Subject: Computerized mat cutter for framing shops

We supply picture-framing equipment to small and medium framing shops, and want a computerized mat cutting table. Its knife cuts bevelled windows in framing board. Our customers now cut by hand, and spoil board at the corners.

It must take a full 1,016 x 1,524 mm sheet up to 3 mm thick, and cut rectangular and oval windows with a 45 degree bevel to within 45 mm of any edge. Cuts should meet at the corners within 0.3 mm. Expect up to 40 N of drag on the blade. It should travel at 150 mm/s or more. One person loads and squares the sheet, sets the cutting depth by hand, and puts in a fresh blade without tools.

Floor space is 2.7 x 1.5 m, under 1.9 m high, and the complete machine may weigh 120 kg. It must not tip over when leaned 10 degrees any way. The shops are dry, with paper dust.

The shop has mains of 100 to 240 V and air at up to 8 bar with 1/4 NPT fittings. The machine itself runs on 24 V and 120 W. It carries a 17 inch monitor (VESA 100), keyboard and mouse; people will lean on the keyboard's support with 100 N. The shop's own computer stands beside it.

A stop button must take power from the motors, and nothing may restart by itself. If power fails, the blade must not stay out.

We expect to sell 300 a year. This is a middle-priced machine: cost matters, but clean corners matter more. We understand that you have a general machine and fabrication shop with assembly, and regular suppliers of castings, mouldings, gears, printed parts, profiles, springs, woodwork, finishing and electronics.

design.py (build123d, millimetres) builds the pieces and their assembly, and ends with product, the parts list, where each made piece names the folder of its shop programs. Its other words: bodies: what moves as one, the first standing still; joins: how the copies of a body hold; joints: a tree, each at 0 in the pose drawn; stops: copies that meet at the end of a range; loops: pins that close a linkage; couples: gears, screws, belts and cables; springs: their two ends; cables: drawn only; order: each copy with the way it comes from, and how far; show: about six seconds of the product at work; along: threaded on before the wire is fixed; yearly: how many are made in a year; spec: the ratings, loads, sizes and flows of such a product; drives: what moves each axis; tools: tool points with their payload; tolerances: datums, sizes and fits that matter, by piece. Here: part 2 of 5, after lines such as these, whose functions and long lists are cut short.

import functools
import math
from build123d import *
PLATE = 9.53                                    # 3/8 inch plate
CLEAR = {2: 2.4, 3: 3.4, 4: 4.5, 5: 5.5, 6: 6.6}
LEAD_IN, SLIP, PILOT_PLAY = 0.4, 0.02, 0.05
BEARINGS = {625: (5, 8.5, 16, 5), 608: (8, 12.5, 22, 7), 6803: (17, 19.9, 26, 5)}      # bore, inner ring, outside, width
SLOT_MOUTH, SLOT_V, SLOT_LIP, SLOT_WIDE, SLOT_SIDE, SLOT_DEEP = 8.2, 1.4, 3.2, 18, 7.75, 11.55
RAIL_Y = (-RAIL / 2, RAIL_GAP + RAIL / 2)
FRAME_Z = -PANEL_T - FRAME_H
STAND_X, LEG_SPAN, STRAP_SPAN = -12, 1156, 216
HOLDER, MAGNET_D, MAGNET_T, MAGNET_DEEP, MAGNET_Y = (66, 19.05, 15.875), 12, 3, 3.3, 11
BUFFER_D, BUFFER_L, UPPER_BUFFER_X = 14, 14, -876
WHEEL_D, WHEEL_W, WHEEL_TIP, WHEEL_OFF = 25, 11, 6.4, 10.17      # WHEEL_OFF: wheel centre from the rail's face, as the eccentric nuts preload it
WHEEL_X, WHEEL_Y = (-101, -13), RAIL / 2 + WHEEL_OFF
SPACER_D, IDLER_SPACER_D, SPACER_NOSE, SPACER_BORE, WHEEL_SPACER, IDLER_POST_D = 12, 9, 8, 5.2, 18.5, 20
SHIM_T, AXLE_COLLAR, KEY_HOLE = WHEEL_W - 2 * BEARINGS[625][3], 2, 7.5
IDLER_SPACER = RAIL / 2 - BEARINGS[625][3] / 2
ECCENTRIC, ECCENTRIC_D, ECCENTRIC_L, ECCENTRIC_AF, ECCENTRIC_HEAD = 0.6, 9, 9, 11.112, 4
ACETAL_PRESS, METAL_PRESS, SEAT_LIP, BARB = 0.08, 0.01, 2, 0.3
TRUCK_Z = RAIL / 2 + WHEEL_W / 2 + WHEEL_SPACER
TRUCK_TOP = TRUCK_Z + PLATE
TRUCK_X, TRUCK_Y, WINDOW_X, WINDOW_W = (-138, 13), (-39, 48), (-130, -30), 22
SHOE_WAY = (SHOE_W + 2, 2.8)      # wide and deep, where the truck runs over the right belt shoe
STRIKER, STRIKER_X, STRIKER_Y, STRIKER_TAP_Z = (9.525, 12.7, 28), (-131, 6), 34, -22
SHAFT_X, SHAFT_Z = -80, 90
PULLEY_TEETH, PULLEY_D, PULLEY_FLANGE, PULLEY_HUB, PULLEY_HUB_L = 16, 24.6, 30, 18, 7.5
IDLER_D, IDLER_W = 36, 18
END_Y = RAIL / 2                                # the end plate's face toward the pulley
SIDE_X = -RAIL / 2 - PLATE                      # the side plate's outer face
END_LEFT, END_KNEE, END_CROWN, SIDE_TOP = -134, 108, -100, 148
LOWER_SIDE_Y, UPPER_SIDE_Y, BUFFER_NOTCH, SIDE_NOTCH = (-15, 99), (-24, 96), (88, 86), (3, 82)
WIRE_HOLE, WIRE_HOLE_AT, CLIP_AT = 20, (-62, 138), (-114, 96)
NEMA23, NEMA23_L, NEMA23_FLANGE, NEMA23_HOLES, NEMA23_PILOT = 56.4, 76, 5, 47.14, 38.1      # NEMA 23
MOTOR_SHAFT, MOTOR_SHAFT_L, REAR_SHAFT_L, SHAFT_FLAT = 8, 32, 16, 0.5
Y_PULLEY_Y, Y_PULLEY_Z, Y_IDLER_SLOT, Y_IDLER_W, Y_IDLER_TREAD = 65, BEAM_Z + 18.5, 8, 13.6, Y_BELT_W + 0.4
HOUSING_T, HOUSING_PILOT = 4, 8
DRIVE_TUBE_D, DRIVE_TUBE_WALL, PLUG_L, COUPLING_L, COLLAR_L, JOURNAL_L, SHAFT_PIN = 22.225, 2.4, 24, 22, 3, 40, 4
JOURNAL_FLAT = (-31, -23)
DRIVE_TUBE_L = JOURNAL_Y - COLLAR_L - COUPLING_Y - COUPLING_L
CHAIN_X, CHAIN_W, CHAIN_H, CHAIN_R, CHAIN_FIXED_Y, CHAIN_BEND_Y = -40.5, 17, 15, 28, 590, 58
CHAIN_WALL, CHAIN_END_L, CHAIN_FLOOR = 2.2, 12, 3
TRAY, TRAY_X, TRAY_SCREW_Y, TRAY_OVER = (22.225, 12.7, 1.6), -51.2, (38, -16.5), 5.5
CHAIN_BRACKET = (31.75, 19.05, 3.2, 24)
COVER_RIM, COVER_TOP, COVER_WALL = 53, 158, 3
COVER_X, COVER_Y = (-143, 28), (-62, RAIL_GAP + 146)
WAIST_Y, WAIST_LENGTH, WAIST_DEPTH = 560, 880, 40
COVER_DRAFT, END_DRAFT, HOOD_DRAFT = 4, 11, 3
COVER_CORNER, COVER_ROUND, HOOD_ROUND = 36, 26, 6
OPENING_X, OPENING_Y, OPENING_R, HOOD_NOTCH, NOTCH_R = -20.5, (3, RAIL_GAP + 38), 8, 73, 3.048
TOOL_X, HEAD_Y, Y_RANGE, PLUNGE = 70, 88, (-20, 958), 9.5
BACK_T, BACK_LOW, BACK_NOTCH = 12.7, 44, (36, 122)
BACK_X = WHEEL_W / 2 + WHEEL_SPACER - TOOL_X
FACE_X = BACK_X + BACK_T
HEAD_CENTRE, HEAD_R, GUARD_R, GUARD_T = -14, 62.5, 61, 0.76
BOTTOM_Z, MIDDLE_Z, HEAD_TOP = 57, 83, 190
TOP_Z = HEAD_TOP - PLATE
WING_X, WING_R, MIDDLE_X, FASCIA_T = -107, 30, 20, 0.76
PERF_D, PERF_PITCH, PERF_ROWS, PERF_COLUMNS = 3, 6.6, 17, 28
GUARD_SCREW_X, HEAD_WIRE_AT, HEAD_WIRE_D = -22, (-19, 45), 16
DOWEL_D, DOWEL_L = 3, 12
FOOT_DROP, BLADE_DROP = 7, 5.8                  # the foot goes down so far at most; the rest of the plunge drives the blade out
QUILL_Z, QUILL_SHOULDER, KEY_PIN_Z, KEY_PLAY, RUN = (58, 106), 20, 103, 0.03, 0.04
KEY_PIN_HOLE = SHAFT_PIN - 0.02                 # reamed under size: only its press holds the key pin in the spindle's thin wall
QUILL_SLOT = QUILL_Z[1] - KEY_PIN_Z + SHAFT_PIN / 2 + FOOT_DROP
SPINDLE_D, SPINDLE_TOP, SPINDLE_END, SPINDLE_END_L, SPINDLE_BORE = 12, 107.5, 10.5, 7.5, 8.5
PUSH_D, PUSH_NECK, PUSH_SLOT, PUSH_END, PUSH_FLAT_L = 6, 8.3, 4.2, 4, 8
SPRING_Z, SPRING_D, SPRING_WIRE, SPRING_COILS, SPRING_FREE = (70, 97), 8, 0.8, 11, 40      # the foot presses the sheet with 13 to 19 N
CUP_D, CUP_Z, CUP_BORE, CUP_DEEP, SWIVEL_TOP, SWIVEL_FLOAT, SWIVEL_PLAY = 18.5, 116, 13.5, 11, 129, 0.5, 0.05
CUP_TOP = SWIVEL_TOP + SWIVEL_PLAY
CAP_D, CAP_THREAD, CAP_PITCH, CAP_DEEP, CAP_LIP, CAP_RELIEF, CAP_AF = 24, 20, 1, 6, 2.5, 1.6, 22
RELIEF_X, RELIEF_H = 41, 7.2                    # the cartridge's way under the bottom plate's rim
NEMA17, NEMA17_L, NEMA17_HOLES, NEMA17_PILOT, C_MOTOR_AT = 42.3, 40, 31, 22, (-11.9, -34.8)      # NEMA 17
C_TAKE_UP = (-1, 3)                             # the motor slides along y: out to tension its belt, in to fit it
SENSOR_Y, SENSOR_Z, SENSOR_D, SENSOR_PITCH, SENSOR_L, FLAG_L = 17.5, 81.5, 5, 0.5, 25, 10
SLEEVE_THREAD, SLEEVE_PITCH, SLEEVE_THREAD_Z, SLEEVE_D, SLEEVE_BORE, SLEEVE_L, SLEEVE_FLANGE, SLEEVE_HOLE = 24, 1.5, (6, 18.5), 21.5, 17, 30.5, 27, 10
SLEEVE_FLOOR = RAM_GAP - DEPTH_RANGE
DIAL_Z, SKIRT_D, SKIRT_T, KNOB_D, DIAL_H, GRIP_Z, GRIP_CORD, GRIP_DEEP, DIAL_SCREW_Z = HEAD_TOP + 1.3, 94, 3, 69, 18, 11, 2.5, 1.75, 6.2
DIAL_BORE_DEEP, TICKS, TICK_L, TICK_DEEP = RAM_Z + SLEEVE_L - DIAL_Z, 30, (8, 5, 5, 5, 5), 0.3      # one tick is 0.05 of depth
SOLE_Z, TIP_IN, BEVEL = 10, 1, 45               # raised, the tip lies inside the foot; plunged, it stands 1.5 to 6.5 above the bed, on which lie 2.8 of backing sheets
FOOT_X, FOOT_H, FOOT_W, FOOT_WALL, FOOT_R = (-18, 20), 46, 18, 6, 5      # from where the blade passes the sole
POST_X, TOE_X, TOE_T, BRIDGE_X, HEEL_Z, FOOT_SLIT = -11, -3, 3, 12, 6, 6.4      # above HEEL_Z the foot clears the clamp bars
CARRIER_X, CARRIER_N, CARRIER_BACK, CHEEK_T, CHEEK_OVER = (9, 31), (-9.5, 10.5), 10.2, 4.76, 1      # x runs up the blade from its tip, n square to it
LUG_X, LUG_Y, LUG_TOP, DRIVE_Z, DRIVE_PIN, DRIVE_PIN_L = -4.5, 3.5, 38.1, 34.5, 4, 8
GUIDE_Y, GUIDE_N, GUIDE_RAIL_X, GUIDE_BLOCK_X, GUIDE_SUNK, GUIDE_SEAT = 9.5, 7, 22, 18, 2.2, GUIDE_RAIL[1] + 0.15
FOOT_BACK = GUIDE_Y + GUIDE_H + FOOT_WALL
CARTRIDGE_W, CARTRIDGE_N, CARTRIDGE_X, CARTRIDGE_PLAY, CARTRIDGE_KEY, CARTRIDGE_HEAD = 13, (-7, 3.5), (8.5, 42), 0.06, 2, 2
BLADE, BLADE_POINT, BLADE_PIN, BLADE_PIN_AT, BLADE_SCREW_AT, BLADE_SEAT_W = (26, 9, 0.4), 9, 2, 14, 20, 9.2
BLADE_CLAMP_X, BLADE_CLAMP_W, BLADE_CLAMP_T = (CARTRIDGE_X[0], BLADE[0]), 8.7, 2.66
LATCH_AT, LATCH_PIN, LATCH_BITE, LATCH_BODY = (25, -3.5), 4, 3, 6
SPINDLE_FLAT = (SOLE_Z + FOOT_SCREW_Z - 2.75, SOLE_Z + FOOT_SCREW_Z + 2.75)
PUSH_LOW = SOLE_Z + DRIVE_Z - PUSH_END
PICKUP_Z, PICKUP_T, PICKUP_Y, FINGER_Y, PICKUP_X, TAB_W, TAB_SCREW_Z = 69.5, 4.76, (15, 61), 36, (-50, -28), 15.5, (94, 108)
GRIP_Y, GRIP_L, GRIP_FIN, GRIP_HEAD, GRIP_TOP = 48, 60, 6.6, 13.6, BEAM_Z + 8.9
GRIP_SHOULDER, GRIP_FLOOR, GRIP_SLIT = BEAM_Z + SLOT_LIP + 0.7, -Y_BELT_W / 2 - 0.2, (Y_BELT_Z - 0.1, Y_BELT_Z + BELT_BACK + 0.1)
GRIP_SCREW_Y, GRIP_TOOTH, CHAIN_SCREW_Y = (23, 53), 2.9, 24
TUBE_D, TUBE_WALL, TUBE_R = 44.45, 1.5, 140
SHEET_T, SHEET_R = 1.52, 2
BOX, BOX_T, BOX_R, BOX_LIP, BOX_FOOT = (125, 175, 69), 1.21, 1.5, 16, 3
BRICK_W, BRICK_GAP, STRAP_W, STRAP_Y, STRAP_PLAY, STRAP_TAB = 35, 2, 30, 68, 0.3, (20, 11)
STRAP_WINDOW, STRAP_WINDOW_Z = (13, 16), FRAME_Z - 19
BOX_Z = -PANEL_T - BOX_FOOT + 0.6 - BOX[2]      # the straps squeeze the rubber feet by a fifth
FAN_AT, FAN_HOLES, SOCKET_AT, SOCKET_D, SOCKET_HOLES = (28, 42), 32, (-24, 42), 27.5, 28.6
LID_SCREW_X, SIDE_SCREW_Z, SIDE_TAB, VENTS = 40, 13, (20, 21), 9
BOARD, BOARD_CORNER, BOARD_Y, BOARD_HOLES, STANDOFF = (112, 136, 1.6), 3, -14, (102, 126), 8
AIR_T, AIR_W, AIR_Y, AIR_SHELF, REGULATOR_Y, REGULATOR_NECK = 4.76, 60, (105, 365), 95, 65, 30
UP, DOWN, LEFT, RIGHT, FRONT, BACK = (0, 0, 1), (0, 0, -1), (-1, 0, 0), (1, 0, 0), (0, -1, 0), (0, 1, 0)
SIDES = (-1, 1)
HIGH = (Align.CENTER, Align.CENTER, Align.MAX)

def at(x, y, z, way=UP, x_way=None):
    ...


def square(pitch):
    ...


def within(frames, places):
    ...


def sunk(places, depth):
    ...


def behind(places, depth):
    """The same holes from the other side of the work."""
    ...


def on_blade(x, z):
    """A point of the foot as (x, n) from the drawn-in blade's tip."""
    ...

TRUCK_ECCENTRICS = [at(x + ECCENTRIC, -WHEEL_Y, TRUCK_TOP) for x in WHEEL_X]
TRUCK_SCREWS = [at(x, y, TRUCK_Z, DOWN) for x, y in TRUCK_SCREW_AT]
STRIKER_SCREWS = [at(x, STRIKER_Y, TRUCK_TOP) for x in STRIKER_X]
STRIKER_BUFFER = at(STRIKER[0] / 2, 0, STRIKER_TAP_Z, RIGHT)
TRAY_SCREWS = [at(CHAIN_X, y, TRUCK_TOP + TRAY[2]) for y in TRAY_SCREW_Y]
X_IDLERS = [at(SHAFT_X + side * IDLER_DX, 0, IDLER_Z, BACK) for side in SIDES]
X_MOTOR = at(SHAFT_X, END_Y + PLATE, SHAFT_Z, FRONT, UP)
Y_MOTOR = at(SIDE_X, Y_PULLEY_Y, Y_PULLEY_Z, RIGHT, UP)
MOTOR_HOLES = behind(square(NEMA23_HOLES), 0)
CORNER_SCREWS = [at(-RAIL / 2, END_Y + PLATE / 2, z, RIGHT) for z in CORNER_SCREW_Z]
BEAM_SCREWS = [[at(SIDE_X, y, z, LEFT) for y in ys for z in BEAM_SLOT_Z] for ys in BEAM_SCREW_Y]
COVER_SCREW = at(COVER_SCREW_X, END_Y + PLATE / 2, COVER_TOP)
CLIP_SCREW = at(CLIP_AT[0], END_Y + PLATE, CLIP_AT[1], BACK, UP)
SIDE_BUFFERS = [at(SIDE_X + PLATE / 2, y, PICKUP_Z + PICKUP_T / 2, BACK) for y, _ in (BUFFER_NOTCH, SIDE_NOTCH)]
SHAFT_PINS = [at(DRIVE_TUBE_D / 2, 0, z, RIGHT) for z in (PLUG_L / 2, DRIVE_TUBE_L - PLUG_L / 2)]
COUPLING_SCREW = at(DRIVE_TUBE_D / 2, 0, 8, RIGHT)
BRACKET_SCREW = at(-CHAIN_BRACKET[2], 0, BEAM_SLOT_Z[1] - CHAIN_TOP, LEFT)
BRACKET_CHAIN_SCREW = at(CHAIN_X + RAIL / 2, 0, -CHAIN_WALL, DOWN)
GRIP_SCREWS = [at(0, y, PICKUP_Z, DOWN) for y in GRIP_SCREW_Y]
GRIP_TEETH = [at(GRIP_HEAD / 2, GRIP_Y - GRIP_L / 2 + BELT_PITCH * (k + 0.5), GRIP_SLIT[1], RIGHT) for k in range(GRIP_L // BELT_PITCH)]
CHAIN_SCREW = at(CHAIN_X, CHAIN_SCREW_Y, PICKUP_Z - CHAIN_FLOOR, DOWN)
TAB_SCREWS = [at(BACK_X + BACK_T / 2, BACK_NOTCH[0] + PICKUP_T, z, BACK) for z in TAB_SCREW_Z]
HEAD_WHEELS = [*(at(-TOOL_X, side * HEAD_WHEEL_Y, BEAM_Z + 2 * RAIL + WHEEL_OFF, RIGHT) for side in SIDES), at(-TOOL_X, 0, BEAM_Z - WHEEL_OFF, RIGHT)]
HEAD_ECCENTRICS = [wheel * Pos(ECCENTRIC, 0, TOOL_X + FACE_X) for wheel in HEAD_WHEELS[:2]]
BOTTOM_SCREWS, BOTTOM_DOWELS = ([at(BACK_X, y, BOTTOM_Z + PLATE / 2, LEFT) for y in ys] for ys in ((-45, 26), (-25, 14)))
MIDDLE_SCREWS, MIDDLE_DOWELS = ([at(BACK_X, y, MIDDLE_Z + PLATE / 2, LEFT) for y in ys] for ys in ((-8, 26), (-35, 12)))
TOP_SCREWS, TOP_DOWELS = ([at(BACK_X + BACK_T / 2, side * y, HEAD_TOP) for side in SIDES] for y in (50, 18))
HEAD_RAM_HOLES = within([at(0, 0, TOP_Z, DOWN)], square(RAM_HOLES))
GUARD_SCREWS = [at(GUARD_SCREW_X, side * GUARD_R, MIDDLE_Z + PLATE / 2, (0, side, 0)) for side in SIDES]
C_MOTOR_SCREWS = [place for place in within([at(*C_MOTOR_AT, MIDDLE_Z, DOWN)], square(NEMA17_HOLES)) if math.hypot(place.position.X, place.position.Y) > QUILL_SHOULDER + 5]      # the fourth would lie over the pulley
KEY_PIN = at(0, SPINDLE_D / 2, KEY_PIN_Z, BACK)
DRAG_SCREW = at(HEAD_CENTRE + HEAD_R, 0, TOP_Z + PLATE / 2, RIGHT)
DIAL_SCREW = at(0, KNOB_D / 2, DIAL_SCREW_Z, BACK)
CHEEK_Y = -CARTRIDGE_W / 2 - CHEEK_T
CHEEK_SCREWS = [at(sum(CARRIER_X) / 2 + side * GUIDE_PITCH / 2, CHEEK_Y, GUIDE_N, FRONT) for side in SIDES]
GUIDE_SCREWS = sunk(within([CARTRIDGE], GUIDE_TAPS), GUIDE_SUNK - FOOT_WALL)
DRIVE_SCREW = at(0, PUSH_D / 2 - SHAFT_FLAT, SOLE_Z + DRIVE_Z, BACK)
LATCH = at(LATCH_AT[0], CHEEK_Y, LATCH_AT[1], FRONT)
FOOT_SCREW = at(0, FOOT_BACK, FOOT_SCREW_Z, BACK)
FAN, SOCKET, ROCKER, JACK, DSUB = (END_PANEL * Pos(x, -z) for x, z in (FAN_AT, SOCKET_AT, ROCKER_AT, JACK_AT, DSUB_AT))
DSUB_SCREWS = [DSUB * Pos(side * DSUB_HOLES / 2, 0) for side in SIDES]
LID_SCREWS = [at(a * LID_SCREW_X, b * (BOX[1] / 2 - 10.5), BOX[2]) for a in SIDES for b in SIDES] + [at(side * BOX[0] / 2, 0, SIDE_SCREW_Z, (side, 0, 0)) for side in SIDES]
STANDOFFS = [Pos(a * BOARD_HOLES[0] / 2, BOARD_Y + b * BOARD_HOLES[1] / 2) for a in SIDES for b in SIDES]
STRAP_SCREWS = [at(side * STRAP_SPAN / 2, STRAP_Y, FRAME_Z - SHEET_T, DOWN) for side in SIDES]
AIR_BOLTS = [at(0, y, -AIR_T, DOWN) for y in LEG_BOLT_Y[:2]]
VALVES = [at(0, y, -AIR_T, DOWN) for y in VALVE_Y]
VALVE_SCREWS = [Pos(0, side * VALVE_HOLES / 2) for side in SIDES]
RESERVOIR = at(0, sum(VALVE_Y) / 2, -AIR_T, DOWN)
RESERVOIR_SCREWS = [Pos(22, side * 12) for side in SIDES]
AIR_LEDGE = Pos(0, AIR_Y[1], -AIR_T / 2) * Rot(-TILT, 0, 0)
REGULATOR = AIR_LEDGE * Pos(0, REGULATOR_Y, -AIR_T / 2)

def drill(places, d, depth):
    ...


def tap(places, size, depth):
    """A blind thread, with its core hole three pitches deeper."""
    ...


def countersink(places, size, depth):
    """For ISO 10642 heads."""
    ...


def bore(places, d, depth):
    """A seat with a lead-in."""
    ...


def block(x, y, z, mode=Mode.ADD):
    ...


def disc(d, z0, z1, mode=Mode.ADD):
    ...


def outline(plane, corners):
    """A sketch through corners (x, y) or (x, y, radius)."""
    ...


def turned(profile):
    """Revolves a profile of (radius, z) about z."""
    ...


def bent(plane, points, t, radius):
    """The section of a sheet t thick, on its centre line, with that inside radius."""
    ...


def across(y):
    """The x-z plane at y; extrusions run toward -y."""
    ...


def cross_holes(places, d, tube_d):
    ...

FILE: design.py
def make_truck():
    with BuildPart() as truck:
        with BuildSketch(Plane.XY.offset(TRUCK_Z)):
            with Locations((sum(TRUCK_X) / 2, sum(TRUCK_Y) / 2)):
                RectangleRounded(TRUCK_X[1] - TRUCK_X[0], TRUCK_Y[1] - TRUCK_Y[0], 6)
            with Locations((sum(WINDOW_X) / 2, 0)):
                RectangleRounded(WINDOW_X[1] - WINDOW_X[0], WINDOW_W, 3.5, mode=Mode.SUBTRACT)
        extrude(amount=PLATE)
        block((WINDOW_X[1] - WINDOW_W / 2, TRUCK_X[1]), (-SHOE_WAY[0] / 2, SHOE_WAY[0] / 2), (TRUCK_Z, TRUCK_Z + SHOE_WAY[1]), Mode.SUBTRACT)
        drill(TRUCK_ECCENTRICS, ECCENTRIC_D, PLATE)
        drill([at(x, WHEEL_Y, TRUCK_TOP) for x in WHEEL_X], 5, PLATE)
        drill(sunk(TRAY_SCREWS, TRAY[2]), 4, PLATE)
        countersink(TRUCK_SCREWS + STRIKER_SCREWS, 4, PLATE)
    return truck.part


def make_end_plate():
    """Its NEMA 23 face takes the X motor at the lower end, and the bearing housing at the upper."""
    top, face = COVER_TOP - COVER_WALL, END_Y + PLATE
    with BuildPart() as plate:
        extrude(outline(across(face), [(END_LEFT, TRUCK_TOP), (SIDE_X, TRUCK_TOP), (SIDE_X, top), (END_CROWN, top, 15), (END_LEFT, END_KNEE, 30)]), PLATE)
        bore([at(SHAFT_X, face, SHAFT_Z, BACK)], NEMA23_PILOT + PILOT_PLAY, PLATE)
        bore([at(WIRE_HOLE_AT[0], face, WIRE_HOLE_AT[1], BACK)], WIRE_HOLE, PLATE)
        drill([*within([X_MOTOR], MOTOR_HOLES), CLIP_SCREW], 4, PLATE)
        drill(sunk(X_IDLERS, -face), 5, PLATE)
        tap(sunk(TRUCK_SCREWS[:2] + CORNER_SCREWS, PLATE), 4, 12)
        tap(sunk([COVER_SCREW], COVER_WALL), 4, 11)
    return plate.part


def side_plate(corners, beam_screws):
    extrude(outline(Plane.YZ.offset(SIDE_X), corners), PLATE)
    countersink(beam_screws, 5, PLATE)
    countersink(CORNER_SCREWS, 4, PLATE)
    tap(sunk(TRUCK_SCREWS[2:], PLATE), 4, 12)


def make_idler_plate():
    """The lower side plate; the Y idler slides in its slot to tension the belt, and the buffer in its notch catches the head."""
    (y0, y1), (notch_y, notch_z) = LOWER_SIDE_Y, BUFFER_NOTCH
    with BuildPart() as plate:
        side_plate([(y0, TRUCK_TOP), (notch_y, TRUCK_TOP, 3), (notch_y, notch_z, 6.5), (y1, notch_z, 3), (y1, SIDE_TOP, 6), (y0, SIDE_TOP, 15)], BEAM_SCREWS[0])
        tap(SIDE_BUFFERS[:1], 5, 11)
        with BuildSketch(Plane((SIDE_X, 0, Y_PULLEY_Z), BACK, RIGHT)):
            SlotCenterToCenter(Y_IDLER_SLOT, CLEAR[5])
        extrude(amount=PLATE, mode=Mode.SUBTRACT)
    return plate.part


def make_motor_plate():
    """The upper side plate, with a NEMA 23 face; the pickup arm runs in under its notch."""
    (y0, y1), (notch_y, notch_z) = UPPER_SIDE_Y, SIDE_NOTCH
    with BuildPart() as plate:
        side_plate([(notch_y, TRUCK_TOP), (y1, TRUCK_TOP, 6), (y1, SIDE_TOP, 15), (y0, SIDE_TOP, 6), (y0, notch_z, 3), (notch_y, notch_z, 6.5)], BEAM_SCREWS[1])
        bore(behind([Y_MOTOR], 0), NEMA23_PILOT + PILOT_PLAY, PLATE)
        drill(within([Y_MOTOR], MOTOR_HOLES), 4, PLATE)
    return plate.part


def make_bearing_housing():
    _, _, outside, width = BEARINGS[608]
    with BuildPart() as housing:
        with BuildSketch():
            RectangleRounded(NEMA23, NEMA23, 4.5)
        extrude(amount=-HOUSING_T)
        disc(NEMA23_PILOT, 0, HOUSING_PILOT)
        chamfer(housing.edges().sort_by(Axis.Z)[-1], LEAD_IN)
        bore([Pos(0, 0, HOUSING_PILOT)], outside - METAL_PRESS, width)
        drill([Pos(0, 0, HOUSING_PILOT)], outside - 2 * SEAT_LIP, HOUSING_PILOT + HOUSING_T)
        drill(square(NEMA23_HOLES), CLEAR[4], HOUSING_T)
    return housing.part


def make_drive_tube():
    with BuildPart() as shaft:
        disc(DRIVE_TUBE_D, 0, DRIVE_TUBE_L)
        disc(DRIVE_TUBE_D - 2 * DRIVE_TUBE_WALL, 0, DRIVE_TUBE_L, Mode.SUBTRACT)
        cross_holes(SHAFT_PINS, SHAFT_PIN, DRIVE_TUBE_D)
    return shaft.part


PLUG_R = DRIVE_TUBE_D / 2 - DRIVE_TUBE_WALL - 0.1      # a bond line of 0.1


def plug_end(z):
    """The end of a journal's profile that is bonded and pinned in the drive tube."""
    return [(DRIVE_TUBE_D / 2, z), (PLUG_R, z), (PLUG_R, z + PLUG_L - 1), (PLUG_R - 1, z + PLUG_L), (0, z + PLUG_L)]


def make_coupling():
    with BuildPart() as coupling:
        turned([(0, 0), (DRIVE_TUBE_D / 2 - 0.5, 0), (DRIVE_TUBE_D / 2, 0.5), *plug_end(COUPLING_L)])
        drill([at(0, 0, 0, DOWN)], MOTOR_SHAFT + SLIP, REAR_SHAFT_L)
        drill([COUPLING_SCREW], 4, DRIVE_TUBE_D / 2)
        cross_holes(within([Pos(0, 0, COUPLING_L)], SHAFT_PINS[:1]), SHAFT_PIN, DRIVE_TUBE_D)
    return coupling.part


def make_journal():
    r = MOTOR_SHAFT / 2 - 0.01
    with BuildPart() as journal:
        turned([(0, -JOURNAL_L), (r - 0.5, -JOURNAL_L), (r, 0.5 - JOURNAL_L), (r, 0), (DRIVE_TUBE_D / 2, 0), *plug_end(COLLAR_L)])
        block((MOTOR_SHAFT / 2 - SHAFT_FLAT, r), (-r, r), JOURNAL_FLAT, Mode.SUBTRACT)
        cross_holes(within([Pos(0, 0, COLLAR_L)], SHAFT_PINS[:1]), SHAFT_PIN, DRIVE_TUBE_D)
    return journal.part


def roller(rim):
    """An acetal tyre with a 625 bearing pressed in its middle, behind a barb; rim: the upper half of its outside."""
    _, _, outside, width = BEARINGS[625]
    seat, mouth, lip, z = (outside - ACETAL_PRESS) / 2, outside / 2 - BARB, (outside - SEAT_LIP) / 2, rim[-1][1]
    turned([(lip, -z), *((r, -h) for r, h in rim[::-1]), *rim, (mouth + 0.6, z), (mouth, z - 2), (mouth, width / 2), (seat, width / 2), (seat, -width / 2), (lip, -width / 2)])


def make_wheel():
    """A V wheel on two 625 bearings, pressed in from both sides against its rib."""
    outside, r, half = BEARINGS[625][2], WHEEL_D / 2, WHEEL_W / 2
    seat, rib = (outside - ACETAL_PRESS) / 2, (outside - SEAT_LIP) / 2
    upper = [(r, WHEEL_TIP / 2), (r - half + WHEEL_TIP / 2, half), (seat + LEAD_IN, half), (seat, half - LEAD_IN), (seat, SHIM_T / 2), (rib, SHIM_T / 2)]
    with BuildPart() as wheel:
        turned([*upper, *((x, -z) for x, z in upper[::-1])])
    return wheel.part


def make_x_idler():
    with BuildPart() as idler:
        roller([(IDLER_D / 2, IDLER_W / 2 - 0.5), (IDLER_D / 2 - 0.5, IDLER_W / 2)])
    return idler.part


def make_y_idler():
    with BuildPart() as idler:
        roller([(PULLEY_D / 2, Y_IDLER_TREAD / 2), (PULLEY_FLANGE / 2 - 1, Y_IDLER_TREAD / 2), (PULLEY_FLANGE / 2 - 1, Y_IDLER_W / 2)])
    return idler.part


def spacer(d, length):
    """Its nose bears on the bearing's inner ring only."""
    turned([(SPACER_BORE / 2, 0), (SPACER_NOSE / 2, 0), (SPACER_NOSE / 2, 1), (d / 2, 3), (d / 2, length), (SPACER_BORE / 2, length)])


def make_wheel_spacer():
    with BuildPart() as part:
        spacer(SPACER_D, WHEEL_SPACER)
    return part.part


def make_idler_spacer():
    with BuildPart() as part:
        spacer(IDLER_SPACER_D, IDLER_SPACER)
    return part.part


def make_idler_post():
    """The Y idler's spacer; its wide foot bridges the slot in the idler plate."""
    bore, neck, foot, step = SPACER_BORE / 2, IDLER_SPACER_D / 2, IDLER_POST_D / 2, (Y_IDLER_W - BEARINGS[625][3]) / 2 + 1
    with BuildPart() as post:
        turned([(bore, 0), (SPACER_NOSE / 2, 0), (SPACER_NOSE / 2, 1), (neck, 3), (neck, step), (foot, step), (foot, IDLER_SPACER), (bore, IDLER_SPACER)])
    return post.part


def make_eccentric_nut():
    r = (ECCENTRIC_D - 0.05) / 2
    with BuildPart() as nut:
        with BuildSketch():
            RegularPolygon(ECCENTRIC_AF / 2, 6, major_radius=False)
        extrude(amount=ECCENTRIC_HEAD)
        turned([(0, 0), (0, -ECCENTRIC_L), (r - 0.3, -ECCENTRIC_L), (r, 0.3 - ECCENTRIC_L), (r, 0)])
        drill([Pos(-ECCENTRIC, 0, ECCENTRIC_HEAD)], 5, ECCENTRIC_HEAD + ECCENTRIC_L)
    return nut.part


def make_striker():
    """The left one meets the home magnet, the right one carries a buffer."""
    with BuildPart() as striker:
        Box(*STRIKER, align=HIGH)
        tap([Pos()], 4, 12)
        drill([STRIKER_BUFFER], 5, STRIKER[0])
    return striker.part


def angle_section(plane, w, h, wall):
    return outline(plane, [(0, 0), (w, 0), (w, wall), (wall, wall), (wall, h), (0, h)])


TRAY_Y = [y + screw for y, screw in zip(RAIL_Y, TRAY_SCREW_Y)]


def make_chain_tray():
    with BuildPart() as tray:
        extrude(angle_section(across(TRAY_Y[1] + TRAY_OVER), *TRAY), TRAY_Y[1] - TRAY_Y[0] + 2 * TRAY_OVER)
        drill([at(CHAIN_X - TRAY_X, y, TRAY[2]) for y in TRAY_Y], CLEAR[4] + 0.3, TRAY[2])
    return tray.part


def make_chain_bracket():
    w, h, wall, length = CHAIN_BRACKET
    with BuildPart() as bracket:
        extrude(angle_section(Plane((0, 0, 0), LEFT, BACK), w, h, wall), length / 2, both=True)
        drill([BRACKET_SCREW], CLEAR[5], wall)
        drill(sunk([BRACKET_CHAIN_SCREW], CHAIN_WALL), 3, wall)
    return bracket.part


@functools.cache
def cover_body(inset, below=0):
    """The cover's outside, or what lies inset from it, down to a depth below its rim."""
    slack = lambda angle: inset / math.cos(math.radians(angle)) - below * math.tan(math.radians(angle))
    left, right, y0, y1 = COVER_X[0] + slack(COVER_DRAFT), COVER_X[1] - slack(HOOD_DRAFT), COVER_Y[0] + slack(END_DRAFT), COVER_Y[1] - slack(END_DRAFT)
    rim, far, quarter, flank = Plane.XY.offset(COVER_RIM - below), COVER_X[1] + 40, WAIST_LENGTH / 4, left + WAIST_DEPTH / 2
    with BuildPart() as body:
        with BuildSketch(rim):
            with BuildLine():
                Polyline((left, WAIST_Y - 2 * quarter), (left, y0), (far, y0), (far, y1), (left, y1), (left, WAIST_Y + 2 * quarter))
                TangentArc((left, WAIST_Y + 2 * quarter), (flank, WAIST_Y + quarter), tangent=(0, -1))
                ThreePointArc((flank, WAIST_Y + quarter), (left + WAIST_DEPTH, WAIST_Y), (flank, WAIST_Y - quarter))
                TangentArc((left, WAIST_Y - 2 * quarter), (flank, WAIST_Y - quarter), tangent=(0, 1))
            make_face()
        extrude(amount=COVER_TOP - inset - rim.origin.Z, taper=0)
        draft(body.faces().filter_by(lambda face: face.normal_at().X < -0.9), rim, COVER_DRAFT)
        draft(body.faces().filter_by(lambda face: abs(face.normal_at().Y) > 0.9), rim, END_DRAFT)
        corners = body.edges().filter_by(lambda edge: edge.bounding_box().size.Z > 50 and edge.center().X < 0).sort_by(Axis.Y)
        fillet([corners[0], corners[-1]], COVER_CORNER - inset)
        fillet(body.faces().sort_by(Axis.Z)[-1].edges().filter_by(lambda edge: edge.center().X < far - 1), COVER_ROUND - inset)
        hood = Plane((right, 0, rim.origin.Z), BACK, (math.cos(math.radians(HOOD_DRAFT)), 0, math.sin(math.radians(HOOD_DRAFT))))
        split(bisect_by=hood, keep=Keep.BOTTOM)
        fillet(body.faces().sort_by(Axis.X)[-1].edges().filter_by(lambda edge: edge.center().Z > rim.origin.Z + 1), HOOD_ROUND - inset)
    return body.part


def make_gantry_cover():
    """Waisted, with a hood over each end of the beam."""
    with BuildPart() as cover:
        add(cover_body(0))
        add(cover_body(COVER_WALL, 1), mode=Mode.SUBTRACT)
        opening = [(OPENING_X, OPENING_Y[0], OPENING_R), (60, OPENING_Y[0]), (60, OPENING_Y[1]), (OPENING_X, OPENING_Y[1], OPENING_R)]
        extrude(outline(Plane.XY, opening), COVER_TOP + 1, mode=Mode.SUBTRACT)
        extrude(outline(across(OPENING_Y[0] + 1), [(OPENING_X, 0), (60, 0), (60, HOOD_NOTCH), (OPENING_X, HOOD_NOTCH, NOTCH_R)]), 100, mode=Mode.SUBTRACT)
        drill([Pos(0, y) * COVER_SCREW for y in RAIL_Y], CLEAR[5], COVER_WALL + 1)
    return cover.part


def make_pickup_arm():
    """Runs under the beam: the belt clamp stands on it, the chain hangs on its finger, the head butts on its tab."""
    (y0, y1), right, tab_y, half = PICKUP_Y, TOOL_X + FACE_X - 0.5, BACK_NOTCH[0] + PICKUP_T / 2, PICKUP_T / 2
    left, root = right - TAB_W, BACK_NOTCH[0] + 2 * PICKUP_T + 0.5
    with BuildPart() as arm:
        flat = [(PICKUP_X[0], y0, 2), (8, y0, 2), (8, root + half, 2), (left, root + half, 2), (left, root), (right, root), (right, y1, 2),
                (PICKUP_X[1], y1, 2), (PICKUP_X[1], FINGER_Y, 2), (PICKUP_X[0], FINGER_Y, 2)]
        extrude(outline(Plane.XY.offset(PICKUP_Z), flat), PICKUP_T)
        extrude(bent(Plane.YZ.offset(left), [(root, PICKUP_Z + half), (tab_y, PICKUP_Z + half), (tab_y, TAB_SCREW_Z[1] + 7)], PICKUP_T, PICKUP_T), TAB_W)
        drill(within([Pos(TOOL_X, 0)], TAB_SCREWS), CLEAR[5], PICKUP_T)
        drill(GRIP_SCREWS, CLEAR[4], PICKUP_T)
        drill(sunk([CHAIN_SCREW], CHAIN_FLOOR), 3, PICKUP_T)
    return arm.part


def make_belt_clamp():
    """Reaches into the beam's bottom slot; each end of the belt slides in from the side, with six teeth in the grooves."""
    y, base = (GRIP_Y - GRIP_L / 2, GRIP_Y + GRIP_L / 2), PICKUP_Z + PICKUP_T
    with BuildPart() as clamp:
        block((-GRIP_FIN / 2, GRIP_FIN / 2), y, (base, GRIP_TOP))
        block((-GRIP_HEAD / 2, GRIP_HEAD / 2), y, (GRIP_SHOULDER, GRIP_TOP))
        block((GRIP_FLOOR, GRIP_HEAD), y, GRIP_SLIT, Mode.SUBTRACT)
        drill(GRIP_TEETH, GRIP_TOOTH, GRIP_HEAD)
        tap(sunk(GRIP_SCREWS, PICKUP_T), 4, 6.5)
    return clamp.part


# ---- Head
def make_back_plate():
    with BuildPart() as plate:
        corners = [(-GUARD_R, BACK_LOW, 3), (BACK_NOTCH[0], BACK_LOW, 3), (*BACK_NOTCH, 6.5), (GUARD_R, BACK_NOTCH[1], 3), (GUARD_R, TOP_Z), (-GUARD_R, TOP_Z)]
        extrude(outline(Plane.YZ.offset(BACK_X), corners), BACK_T)
        drill(HEAD_ECCENTRICS, ECCENTRIC_D, BACK_T)
        drill(sunk(HEAD_WHEELS[2:], -TOOL_X - FACE_X), 5, BACK_T)
        drill(BOTTOM_SCREWS + MIDDLE_SCREWS, CLEAR[4], BACK_T)
        drill(BOTTOM_DOWELS + MIDDLE_DOWELS, DOWEL_D, BACK_T)
        tap(sunk(TOP_SCREWS, PLATE), 4, 12)
        drill(sunk(TOP_DOWELS, PLATE), DOWEL_D, DOWEL_L / 2 + 1)
        tap(sunk(TAB_SCREWS, PICKUP_T), 5, 11)
    return plate.part


def head_outline(z, radius, left, corner=0):
    with BuildSketch(Plane.XY.offset(z)) as sketch:
        with BuildLine():
            Polyline((HEAD_CENTRE, radius), (left, radius), (left, -radius), (HEAD_CENTRE, -radius))
            ThreePointArc((HEAD_CENTRE, -radius), (HEAD_CENTRE + radius, 0), (HEAD_CENTRE, radius))
        make_face()
        if corner:
            fillet(sketch.vertices().group_by(Axis.X)[0], corner)
    return sketch.sketch


def bearing_deck(face, depth, screws, dowels):
    """The seat of a 6803 from that face, the cable hole, and the holes in the edge that meets the back plate."""
    outside = BEARINGS[6803][2]
    bore([face], outside - METAL_PRESS, depth)
    drill([face], outside - SEAT_LIP - 1, PLATE)
    bore([Pos(*HEAD_WIRE_AT) * face], HEAD_WIRE_D, PLATE)
    tap(sunk(screws, BACK_T), 4, 9)
    drill(sunk(dowels, BACK_T), DOWEL_D + SLIP, DOWEL_L / 2 + 1)


def make_bottom_plate():
    with BuildPart() as plate:
        extrude(head_outline(BOTTOM_Z, HEAD_R, FACE_X), PLATE)
        bearing_deck(at(0, 0, BOTTOM_Z + PLATE), BEARINGS[6803][3], BOTTOM_SCREWS, BOTTOM_DOWELS)
        block((RELIEF_X, HEAD_R), (-HEAD_R, HEAD_R), (BOTTOM_Z, BOTTOM_Z + RELIEF_H), Mode.SUBTRACT)
        drill(sunk(C_MOTOR_SCREWS, BOTTOM_Z - MIDDLE_Z), CLEAR[3], PLATE)      # the key's way to the motor's screws
    return plate.part


def make_middle_plate():
    with BuildPart() as plate:
        extrude(head_outline(MIDDLE_Z, GUARD_R - GUARD_T, FACE_X), PLATE)
        split(bisect_by=Plane.YZ.offset(MIDDLE_X), keep=Keep.BOTTOM)
        bearing_deck(at(0, 0, MIDDLE_Z, DOWN), BEARINGS[6803][3] + 0.3, MIDDLE_SCREWS, MIDDLE_DOWELS)
        with BuildSketch(Plane((0, sum(C_TAKE_UP) / 2, MIDDLE_Z))):      # NEMA 17, in slots
            for spots, width in (([C_MOTOR_AT], NEMA17_PILOT + 0.2), ([tuple(screw.position)[:2] for screw in C_MOTOR_SCREWS], CLEAR[3])):
                with Locations(*spots):
                    SlotCenterToCenter(C_TAKE_UP[1] - C_TAKE_UP[0], width, rotation=90)
        extrude(amount=PLATE, mode=Mode.SUBTRACT)
        drill([at(0, SENSOR_Y, MIDDLE_Z + PLATE)], SENSOR_D, PLATE)
        tap(sunk(GUARD_SCREWS, GUARD_T), 3, 6.5)
    return plate.part


def make_top_plate():
    with BuildPart() as plate:
        extrude(head_outline(TOP_Z, HEAD_R, WING_X, WING_R), PLATE)
        drill([at(0, 0, HEAD_TOP)], SLEEVE_THREAD, PLATE)
        countersink(TOP_SCREWS, 4, PLATE)
        drill(HEAD_RAM_HOLES, 5, PLATE)
        drill(TOP_DOWELS, DOWEL_D + SLIP, PLATE)
        drill([DRAG_SCREW], 4, HEAD_CENTRE + HEAD_R)
        drill([DRAG_SCREW], CLEAR[4], HEAD_CENTRE + HEAD_R - SLEEVE_THREAD / 2 - 10)
    return plate.part


def make_fascia():
    """The overlay on the top plate; its slit is the index that the dial is read against."""
    with BuildPart() as fascia:
        extrude(head_outline(0, HEAD_R - 0.5, WING_X + 0.5, WING_R - 0.5), FASCIA_T)
        disc(SLEEVE_THREAD + 6, 0, FASCIA_T, Mode.SUBTRACT)
        with BuildSketch(Plane((0, SKIRT_D / 2 + 2, 0))):
            SlotOverall(7, 1.2, rotation=90)
        extrude(amount=FASCIA_T, mode=Mode.SUBTRACT)
    return fascia.part


def make_head_cover():
    """Perforated sheet, rolled to a U."""
    low, high = BOTTOM_Z + PLATE + 0.3, TOP_Z - 0.3
    step, rise = math.degrees(PERF_PITCH / GUARD_R), PERF_PITCH * math.sin(math.radians(60))
    with BuildPart() as cover:
        extrude(head_outline(low, GUARD_R, FACE_X + 0.3), high - low)
        extrude(head_outline(low, GUARD_R - GUARD_T, FACE_X), high - low, mode=Mode.SUBTRACT)
        drill(GUARD_SCREWS, CLEAR[3], GUARD_T)
        drill([Pos(HEAD_CENTRE, 0, (low + high) / 2 + rise * (row - (PERF_ROWS - 1) / 2)) * Rot(0, 0, step * (k - (PERF_COLUMNS - 1 - row % 2) / 2)) * at(GUARD_R + 1, 0, 0, RIGHT, UP)
               for row in range(PERF_ROWS) for k in range(PERF_COLUMNS - row % 2)], PERF_D, 3)
    return cover.part

def make_quill():
    """Turns in the two bearings; the spindle slides in it, and its slot drives the spindle's pin and stops the foot above the bed."""
    r, (z0, z1), low, high = BEARINGS[6803][0] / 2 + METAL_PRESS / 2, QUILL_Z, BOTTOM_Z + PLATE, MIDDLE_Z
    with BuildPart() as quill:
        turned([(SPINDLE_D / 2, z0), (r - 0.5, z0), (r, z0 + 0.5), (r, low), (QUILL_SHOULDER / 2 - 0.01, low), (QUILL_SHOULDER / 2 - 0.01, high), (r, high), (r, z1 - 0.5), (r - 0.5, z1), (SPINDLE_D / 2, z1)])
        block((-(SHAFT_PIN + KEY_PLAY) / 2, (SHAFT_PIN + KEY_PLAY) / 2), (-r - 1, r + 1), (z1 - QUILL_SLOT, z1), Mode.SUBTRACT)
    return quill.part


def make_spindle():
    """A tube that carries the foot, clocked by the flat at its end; the push rod slides in it, and the spring stands on the step of its bore."""
    shoulder, r, end = SOLE_Z + FOOT_H, (SPINDLE_D - RUN) / 2, (SPINDLE_END - SLIP) / 2
    low = shoulder - SPINDLE_END_L
    with BuildPart() as spindle:
        turned([(PUSH_D / 2, low), (end - 0.4, low), (end, low + 0.4), (end, shoulder), (r, shoulder), (r, SPINDLE_TOP - 0.4), (r - 0.4, SPINDLE_TOP),
                (SPINDLE_BORE / 2, SPINDLE_TOP), (SPINDLE_BORE / 2, SPRING_Z[0]), (PUSH_D / 2, SPRING_Z[0])])
        block((-end, end), (SPINDLE_END / 2 - SHAFT_FLAT, end), SPINDLE_FLAT, Mode.SUBTRACT)
        cross_holes([KEY_PIN], KEY_PIN_HOLE, SPINDLE_D)
    return spindle.part


def make_push_rod():
    """Lifts the spindle by the pin in its slot, and drives the blade carrier. The swivel bearing floats in its cup, so the cylinder needn't stand in line with the quill."""
    _, _, outside, width = BEARINGS[625]
    r, seat, floor, thread, play = (PUSH_D - RUN) / 2, (outside + SWIVEL_FLOAT) / 2, SWIVEL_TOP - width, CAP_THREAD / 2, PUSH_SLOT - SHAFT_PIN
    with BuildPart() as rod:
        turned([(0, PUSH_LOW), (r - 0.4, PUSH_LOW), (r, PUSH_LOW + 0.4), (r, SPRING_Z[1]), (PUSH_NECK / 2, SPRING_Z[1]), (PUSH_NECK / 2, CUP_Z), (CUP_D / 2, CUP_Z), (CUP_D / 2, CUP_TOP - CAP_DEEP - 1),
                (thread, CUP_TOP - CAP_DEEP), (thread, CUP_TOP - 0.6), (thread - 0.6, CUP_TOP), (seat, CUP_TOP), (seat, floor), (CUP_BORE / 2, floor), (CUP_BORE / 2, CUP_TOP - CUP_DEEP), (0, CUP_TOP - CUP_DEEP)])
        with BuildSketch(Plane((0, 0, KEY_PIN_Z + BLADE_DROP / 2), UP, BACK)):
            SlotCenterToCenter(BLADE_DROP - play, PUSH_SLOT)
        extrude(amount=PUSH_NECK, both=True, mode=Mode.SUBTRACT)
        block((-r, r), (PUSH_D / 2 - SHAFT_FLAT, r), (PUSH_LOW, PUSH_LOW + PUSH_FLAT_L), Mode.SUBTRACT)
        drill([DRIVE_SCREW], 3, PUSH_D)
    return rod.part


def make_foot_spring():
    with BuildPart() as spring:
        disc(SPRING_D, 0, SPRING_Z[1] - SPRING_Z[0])
        disc(SPRING_D - 2 * SPRING_WIRE, 0, SPRING_Z[1] - SPRING_Z[0], Mode.SUBTRACT)
    return spring.part


def make_swivel_cap():
    """M20 x 1; it seats on the cup's rim and shuts the swivel bearing in. A spanner turns it from the side."""
    r, thread, relief = CAP_D / 2, CAP_THREAD / 2, CAP_THREAD / 2 + 0.1
    with BuildPart() as cap:
        turned([(thread, -CAP_DEEP), (r, -CAP_DEEP), (r, CAP_LIP), (CUP_BORE / 2, CAP_LIP), (CUP_BORE / 2, 0), (relief, 0), (relief, -CAP_RELIEF), (thread, -CAP_RELIEF)])
        for side in SIDES:
            block((side * CAP_AF / 2, side * r), (-r, r), (0, CAP_LIP), Mode.SUBTRACT)
    return cap.part


def make_depth_sleeve():
    """M24 x 1.5 in the top plate; the washer on the piston rod lands on its floor, and its flange stops on the cylinder and under the plate."""
    thread, neck, flange, (z0, z1) = SLEEVE_THREAD / 2, SLEEVE_D / 2 - SLIP, SLEEVE_FLANGE / 2, SLEEVE_THREAD_Z
    with BuildPart() as sleeve:
        turned([(SLEEVE_HOLE / 2, 0), (flange, 0), (flange, SLEEVE_FLOOR), (neck, SLEEVE_FLOOR), (neck, z0), (thread, z0), (thread, z1 - 1), (neck, z1),
                (neck, SLEEVE_L - 0.5), (neck - 0.5, SLEEVE_L), (SLEEVE_BORE / 2, SLEEVE_L), (SLEEVE_BORE / 2, SLEEVE_FLOOR), (SLEEVE_HOLE / 2, SLEEVE_FLOOR)])
    return sleeve.part


def make_depth_dial():
    knob, groove = KNOB_D / 2, KNOB_D / 2 - GRIP_DEEP
    with BuildPart() as dial:
        turned([(0, 0), (SKIRT_D / 2, 0), (SKIRT_D / 2, SKIRT_T - 0.5), (SKIRT_D / 2 - 0.5, SKIRT_T), (knob, SKIRT_T), (knob, GRIP_Z - GRIP_CORD / 2), (groove, GRIP_Z - GRIP_CORD / 2),
                (groove, GRIP_Z + GRIP_CORD / 2), (knob, GRIP_Z + GRIP_CORD / 2), (knob, DIAL_H - 1.5), (knob - 1.5, DIAL_H), (0, DIAL_H)])
        bore([at(0, 0, 0, DOWN)], SLEEVE_D, DIAL_BORE_DEEP)
        drill([DIAL_SCREW], 4, knob)
        drill([DIAL_SCREW], CLEAR[4], knob - SLEEVE_D / 2 - 10)
        for k in range(TICKS):
            plane = Plane(Rot(0, 0, 360 * k / TICKS) * Pos(0, SKIRT_D / 2, SKIRT_T) * Rot(90, 0, 0))
            extrude(outline(plane, [(-TICK_DEEP, 0), (0, -TICK_DEEP), (TICK_DEEP, 0)]), TICK_L[k % len(TICK_L)], mode=Mode.SUBTRACT)
    return dial.part


@functools.cache
def foot_frame():
    """A bridge on the spindle, a post, and the toe that presses the sheet beside the blade, before a wall for the blade's guide."""
    (x0, x1), under = FOOT_X, FOOT_H - SPINDLE_END_L
    frame = [(x0, 0, 2), (TOE_X, 0, 1), (TOE_X, TOE_T, 1), (POST_X, TOE_T, FOOT_R), (POST_X, under, FOOT_R), (BRIDGE_X, under), (BRIDGE_X, FOOT_H), (x0, FOOT_H)]
    wall = [(x0, 0, 2), (x1, 0), (x1, FOOT_H - x1 + BRIDGE_X), (BRIDGE_X, FOOT_H), (x0, FOOT_H)]
    with BuildPart() as foot:
        extrude(outline(across(FOOT_BACK), wall), FOOT_WALL)
        extrude(outline(across(FOOT_BACK - FOOT_WALL), frame), FOOT_BACK - FOOT_WALL + FOOT_W / 2)
        bore([at(0, 0, FOOT_H)], SPINDLE_END, SPINDLE_END_L)
        drill([FOOT_SCREW], 4, FOOT_BACK)
        drill([FOOT_SCREW], CLEAR[4], FOOT_BACK - SPINDLE_END / 2 - 10)
        drill([at(0, FOOT_BACK, DRIVE_Z, BACK)], KEY_HOLE, FOOT_WALL)      # the drive screw's way
        drill(sunk(GUIDE_SCREWS, -GUIDE_SUNK), 4.3, GUIDE_SUNK)
        drill(GUIDE_SCREWS, CLEAR[2], FOOT_WALL - GUIDE_SUNK)
    return foot.part


def make_foot_block():
    """Its sole comes down on the sheet first. It comes off sideways: the push rod passes through the slit in its bridge."""
    with BuildPart() as foot:
        add(foot_frame())
        block(FOOT_X, (FOOT_W / 2, FOOT_BACK), (0, HEEL_Z), Mode.SUBTRACT)
        block((-FOOT_SLIT / 2, FOOT_SLIT / 2), (-FOOT_W, 0), (FOOT_H - SPINDLE_END_L, FOOT_H), Mode.SUBTRACT)
    return foot.part


def carrier_outline(y, over=0, top=None):
    """Its nose is cut parallel to the sole."""
    (x0, x1), (low, high), level = CARRIER_X, CARRIER_N, CARRIER_X[0] - 1
    return outline(across(y), [(x0 - over, level - x0 + over), (level - low, low), (x1 + over, low), *(top or [(x1 + over, high + over), (x0 - over, high + over)])])


@functools.cache
def carrier_body():
    (x0, x1), (corner_x, corner_n), slope = CARRIER_X, on_blade(LUG_X, LUG_TOP), math.tan(math.radians(BEVEL))
    lug = [(x1, corner_n - (x1 - corner_x) * slope), (corner_x, corner_n, 3), (x0, corner_n - (corner_x - x0) / slope)]
    with BuildPart() as body:
        extrude(carrier_outline(CARRIER_BACK, top=lug), CARRIER_BACK - LUG_Y)
        extrude(carrier_outline(LUG_Y), LUG_Y + CARTRIDGE_W / 2)
    return body.part


def make_blade_carrier():
    """Rides on the guide, along the blade's own plane; the drive screw works in the level slot of its lug. The ledge in its channel lets the cartridge in one way only."""
    half, (low, high) = CARTRIDGE_W / 2, CARTRIDGE_N
    with BuildPart() as carrier:
        add(carrier_body())
        block((0, CARRIER_X[1]), (-half, half - CARTRIDGE_KEY), (low, high), Mode.SUBTRACT)
        block((0, CARRIER_X[1]), (-half, half), (low + CARTRIDGE_KEY, high), Mode.SUBTRACT)
        block((0, CARRIER_X[1]), (GUIDE_Y, CARRIER_BACK), (GUIDE_N - GUIDE_SEAT / 2, GUIDE_N + GUIDE_SEAT / 2), Mode.SUBTRACT)
        with BuildSketch(across(CARRIER_BACK)):
            with Locations(on_blade(BLADE_DROP / 2, DRIVE_Z)):
                SlotCenterToCenter(BLADE_DROP + 0.4, DRIVE_PIN + RUN, rotation=-BEVEL)
        extrude(amount=CARRIER_BACK, mode=Mode.SUBTRACT)
        drill(CHEEK_SCREWS, CLEAR[3], CARRIER_BACK - CHEEK_Y)
    return carrier.part


def make_foot_cheek():
    """Closes the carrier's channel; its screws go on through the carrier into the guide's rail."""
    with BuildPart() as cheek:
        extrude(carrier_outline(-CARTRIDGE_W / 2, CHEEK_OVER), CHEEK_T)
        countersink(CHEEK_SCREWS, 3, CHEEK_T)
        drill([LATCH], 6, CHEEK_T)
    return cheek.part


@functools.cache
def cartridge_body():
    (x0, x1), low, high, half = CARTRIDGE_X, CARTRIDGE_N[0] + CARTRIDGE_PLAY / 2, CARTRIDGE_N[1] - CARTRIDGE_PLAY / 2, (CARTRIDGE_W - CARTRIDGE_PLAY) / 2
    profile = [(x0 + 0.8, high), (x0, high - 0.8), (x0, -1), (x0 - 1 - low, low), (x1 + 1 + low, low), (x1, -1, 2), (x1, high, 1)]
    with BuildPart() as body:
        extrude(outline(across(half + CARTRIDGE_HEAD), profile), 2 * half + CARTRIDGE_HEAD)
        block((0, CARRIER_X[1]), (half, CARTRIDGE_W), CARTRIDGE_N, Mode.SUBTRACT)
    return body.part


def make_cartridge():
    """The 45 degree cartridge. Its head lands on the carrier where the release pin meets its hole; blade and clamp lie sunk between its walls."""
    (low, high), half, key = CARTRIDGE_N, (CARTRIDGE_W - CARTRIDGE_PLAY) / 2, CARTRIDGE_KEY + 0.2
    with BuildPart() as cartridge:
        add(cartridge_body())
        block(CARTRIDGE_X, (CARTRIDGE_W / 2 - key, CARTRIDGE_W), (low, low + key), Mode.SUBTRACT)
        block(CARTRIDGE_X, (-BLADE_SEAT_W / 2, BLADE_SEAT_W / 2), (0, high), Mode.SUBTRACT)
        drill([Pos(BLADE_SCREW_AT, 0)], 3, -low)
        drill([Pos(BLADE_PIN_AT, 0)], BLADE_PIN, 3.5)
        drill([at(LATCH_AT[0], -half, LATCH_AT[1], FRONT)], LATCH_PIN + 0.1, LATCH_BITE + 0.5)
    return cartridge.part


def make_blade_clamp():
    """Holds the blade on its seat as far as the cartridge's nose."""
    with BuildPart() as clamp:
        with BuildSketch():
            with Locations((sum(BLADE_CLAMP_X) / 2, 0)):
                RectangleRounded(BLADE_CLAMP_X[1] - BLADE_CLAMP_X[0], BLADE_CLAMP_W, 1.5)
        extrude(amount=BLADE_CLAMP_T)
        countersink([Pos(BLADE_SCREW_AT, 0, BLADE_CLAMP_T)], 3, BLADE_CLAMP_T)
        drill([Pos(BLADE_PIN_AT, 0, BLADE_CLAMP_T)], BLADE_PIN + 0.3, BLADE_CLAMP_T)
    return clamp.part


# ---- Control unit and air set
def make_chassis():
    (w, length, h), half = BOX, BOX_T / 2
    y, top = length / 2 - half, h - BOX_T - half
    with BuildPart() as chassis:
        extrude(bent(Plane.YZ, [(BOX_LIP - y, top), (-y, top), (-y, half), (y, half), (y, top), (y - BOX_LIP, top)], BOX_T, BOX_R), w / 2 - BOX_T - BOX_R, both=True)
        for side in SIDES:      # tabs for the lid's side screws, with their bend reliefs
            x = side * (w / 2 - BOX_T - half)
            block((x - side * 4, x), (-SIDE_TAB[0] / 2 - 2, SIDE_TAB[0] / 2 + 2), (0, BOX_T), Mode.SUBTRACT)
            extrude(bent(Plane.XZ, [(x - side * 6, half), (x, half), (x, SIDE_TAB[1])], BOX_T, BOX_R), SIDE_TAB[0] / 2, both=True)
        drill([FAN], 37, BOX_T)
        drill([SOCKET], SOCKET_D, BOX_T)
        drill([JACK], 8.2, BOX_T)
        drill([*within([FAN], square(FAN_HOLES)), *within([SOCKET], square(SOCKET_HOLES)), *DSUB_SCREWS], CLEAR[3], BOX_T)
        with BuildSketch(Plane(ROCKER)):
            Rectangle(19.2, 12.9)
        with BuildSketch(Plane(DSUB)):      # D-sub 9
            RectangleRounded(19, 11, 2)
        extrude(amount=-BOX_T, mode=Mode.SUBTRACT)
        with BuildSketch(Plane((0, -length / 2, h / 2), RIGHT, FRONT)):
            with GridLocations(10, 0, VENTS, 1):
                SlotOverall(40, 4, rotation=90)
        extrude(amount=-BOX_T, mode=Mode.SUBTRACT)
        drill(sunk(LID_SCREWS, BOX_T), 4.2, BOX_T)
        drill(sunk(STANDOFFS, -BOX_T), 4.2, BOX_T)
        drill(sunk(STANDOFFS[::2], BOX_T - h), 7, BOX_T)      # the driver's way to two board screws
    return chassis.part


def make_lid():
    (w, length, h), half = BOX, BOX_T / 2
    x = w / 2 - half
    with BuildPart() as lid:
        extrude(bent(Plane.XZ, [(-x, BOX_R), (-x, h - half), (x, h - half), (x, BOX_R)], BOX_T, BOX_R), length / 2 - BOX_R, both=True)
        drill(LID_SCREWS, CLEAR[3] + 0.4, BOX_T)
    return lid.part


def make_strap():
    """Two of them, turned about, shut the control unit and the power brick in against the bed."""
    half = SHEET_T / 2
    x, foot, floor, edge = (BOX[0] + BRICK_GAP + BRICK_W) / 2 + STRAP_PLAY + half, FRAME_Z - half, BOX_Z - half, STRAP_Y + STRAP_W / 2
    stop = BOX[1] / 2 + STRAP_PLAY + half
    with BuildPart() as strap:
        extrude(bent(across(edge), [(0, floor), (x, floor), (x, foot), (STRAP_SPAN / 2 + 10, foot)], SHEET_T, SHEET_R), STRAP_W)
        extrude(bent(Plane.XY.offset((foot + floor - STRAP_TAB[0]) / 2), [(x, edge), (x, stop), (x - STRAP_TAB[1], stop)], SHEET_T, SHEET_R), STRAP_TAB[0])
        with BuildSketch(Plane((x, STRAP_Y, STRAP_WINDOW_Z), BACK, RIGHT)):
            RectangleRounded(*STRAP_WINDOW, 1)
        extrude(amount=SHEET_T, both=True, mode=Mode.SUBTRACT)
        mirror(about=Plane.YZ)
        drill(STRAP_SCREWS, CLEAR[6], SHEET_T)
    return strap.part


def make_control_board():
    with BuildPart() as board:
        with BuildSketch():
            RectangleRounded(BOARD[0], BOARD[1], BOARD_CORNER)
            with GridLocations(*BOARD_HOLES, 2, 2):
                Circle(1.6, mode=Mode.SUBTRACT)
        extrude(amount=BOARD[2])
    return board.part


def make_air_bracket():
    """Carries the two valves and the reservoir between them, and holds the filter regulator upright."""
    tip = (AIR_LEDGE * Pos(0, AIR_SHELF)).position
    with BuildPart() as bracket:
        extrude(bent(Plane.YZ, [(AIR_Y[0], -AIR_T / 2), (AIR_Y[1], -AIR_T / 2), (tip.Y, tip.Z)], AIR_T, 6), AIR_W / 2, both=True)
        drill(AIR_BOLTS, CLEAR[6], AIR_T)
        drill(within(VALVES, VALVE_SCREWS), 3, AIR_T)
        drill(within([RESERVOIR], RESERVOIR_SCREWS), 4, AIR_T)
        drill(sunk([REGULATOR], -AIR_T), REGULATOR_NECK + 0.5, AIR_T)
    return bracket.part


# ---- Standard and bought parts
def shank(d, length, top=0):
    return [(0, -length), (0.38 * d, -length), (d / 2, 0.12 * d - length), (d / 2, top)]


def hexagon(af, z0, z1, mode=Mode.ADD):
    with BuildSketch(Plane.XY.offset(z0)) as sketch:
        RegularPolygon(af / 2, 6, major_radius=False)
    extrude(sketch.sketch, z1 - z0, mode=mode)


@functools.cache
def make_cap_screw(d, length):      # ISO 4762
    head, key = {2: (3.8, 1.5), 3: (5.5, 2.5), 4: (7, 3), 5: (8.5, 4), 6: (10, 5)}[d]
    with BuildPart() as screw:
        turned([*shank(d, length), (head / 2, 0), (head / 2, 0.9 * d), (0.45 * head, d), (0, d)])
        hexagon(key, 0.45 * d, d, Mode.SUBTRACT)
    return screw.part


@functools.cache
def make_button_screw(d, length):      # ISO 7380
    head, key = {3: (5.7, 2), 4: (7.6, 2.5), 5: (9.5, 3), 6: (10.5, 4)}[d]
    with BuildPart() as screw:
        turned([*shank(d, length), (head / 2, 0), (head / 2, 0.08 * d), (0.43 * head, 0.33 * d, 0.4 * d), (0.6 * key, 0.55 * d), (0, 0.55 * d)])
        hexagon(key, 0.2 * d, d, Mode.SUBTRACT)
    return screw.part


@functools.cache
def make_flat_screw(d, length):      # ISO 10642
    with BuildPart() as screw:
        turned([*shank(d, length, -0.62 * d), (1.12 * d, 0), (0, 0)])
        hexagon({3: 2, 4: 2.5, 5: 3, 6: 4}[d], -0.44 * d, 0, Mode.SUBTRACT)
    return screw.part


@functools.cache
def make_set_screw(d, length):      # ISO 4026
    with BuildPart() as screw:
        turned([*shank(d, length), (0, 0)])
        hexagon(d / 2, -0.39 * length if length < 6 else -2.5, 0, Mode.SUBTRACT)
    return screw.part


def make_hex_bolt():      # ISO 4017 M6x60
    with BuildPart() as bolt:
        turned([*shank(6, 60), (0, 0)])
        hexagon(10, 0, 4)
    return bolt.part


def make_shelf_screw():      # tapping screw 4.2 x 16
    with BuildPart() as screw:
        turned([(0, -16), (0.4, -16), (2.1, -12.6), (2.1, 0), (4, 0), (4, 2), (2.6, 3.5), (0, 3.5)])
    return screw.part


@functools.cache
def make_nut(d, height, collar=0):      # ISO 4032, ISO 4035; with a collar, ISO 7040
    af = {3: 5.5, 5: 8, 6: 10, 8: 13, 10: 16}[d]
    with BuildPart() as nut:
        hexagon(af, 0, height)
        if collar:
            turned([(0, height), (0.47 * af, height), (0.4 * af, height + collar), (0, height + collar)])
        disc(d, 0, height + collar, Mode.SUBTRACT)
    return nut.part


def make_wing_nut():      # DIN 315 M6
    with BuildPart() as nut:
        turned([(3, 0), (6, 0), (4.8, 7.8), (3, 7.8)])
        for side in SIDES:
            extrude(outline(Plane.XZ, [(side * 4, 2.8), (side * 5.5, 2.8), (side * 11.4, 7.2), (side * 15, 13.8), (side * 10.2, 15.6), (side * 4, 7.8)]), 1.2, both=True)
    return nut.part


@functools.cache
def make_ring(bore, outside, width):
    """A washer, a bearing's ring, a standoff or a rivet nut, standing on z = 0."""
    with BuildPart() as ring:
        disc(outside, 0, width)
        disc(bore, 0, width, Mode.SUBTRACT)
    return ring.part


def make_inner_ring(size):
    bore, ring, _, width = BEARINGS[size]
    return make_ring(bore, ring, width)


def make_outer_ring(size):
    _, ring, outside, width = BEARINGS[size]
    return make_ring(ring + 0.5, outside, width)


@functools.cache
def make_pin(d, length):      # ISO 2338
    with BuildPart() as pin:
        disc(d, 0, length)
        chamfer(pin.edges().filter_by(GeomType.CIRCLE), d / 10)
    return pin.part


def make_magnet():
    with BuildPart() as magnet:
        disc(MAGNET_D, 0, MAGNET_T)
    return magnet.part


@functools.cache
def make_pad(d):      # self-adhesive rubber foot, 3 high
    with BuildPart() as pad:
        turned([(0, 0), (0, -3), (0.42 * d, -3), (d / 2, 0)])
    return pad.part


def make_clinch_nut():
    with BuildPart() as nut:
        turned([(1.5, -0.9), (2.1, -0.9), (2.1, 0), (3.15, 0), (3.15, 1.5), (1.5, 1.5)])
    return nut.part


def make_t_nut():
    """For the 8 mm slot; z = 0 is the rail's face."""
    with BuildPart() as nut:
        block((-8, 8), (-8, 8), (-SLOT_LIP - 4.4, -SLOT_LIP))
        block((-8, 8), (-3.9, 3.9), (-SLOT_LIP, -1.6))
        drill([Pos()], 5, SLOT_DEEP)
    return nut.part


def make_buffer():
    with BuildPart() as buffer:
        turned([*shank(5, 9), (BUFFER_D / 2, 0), (BUFFER_D / 2, BUFFER_L, 2), (0, BUFFER_L)])
    return buffer.part


@functools.cache
def make_tube_insert(d, wall):
    with BuildPart() as insert:
        turned([(5, -2), (d / 2, -2), (d / 2, 0), (d / 2 - wall, 0), (d / 2 - wall, 22), (d / 2 - wall - 1, 25), (5, 25)])
    return insert.part


def make_tube_plug():
    r = TUBE_D / 2 - TUBE_WALL
    with BuildPart() as plug:
        turned([(0, 2), (TUBE_D / 2, 2, 1), (TUBE_D / 2, 0), (r, 0), (r, -12), (r - 2, -14), (r - 2, 0), (0, 0)])
    return plug.part
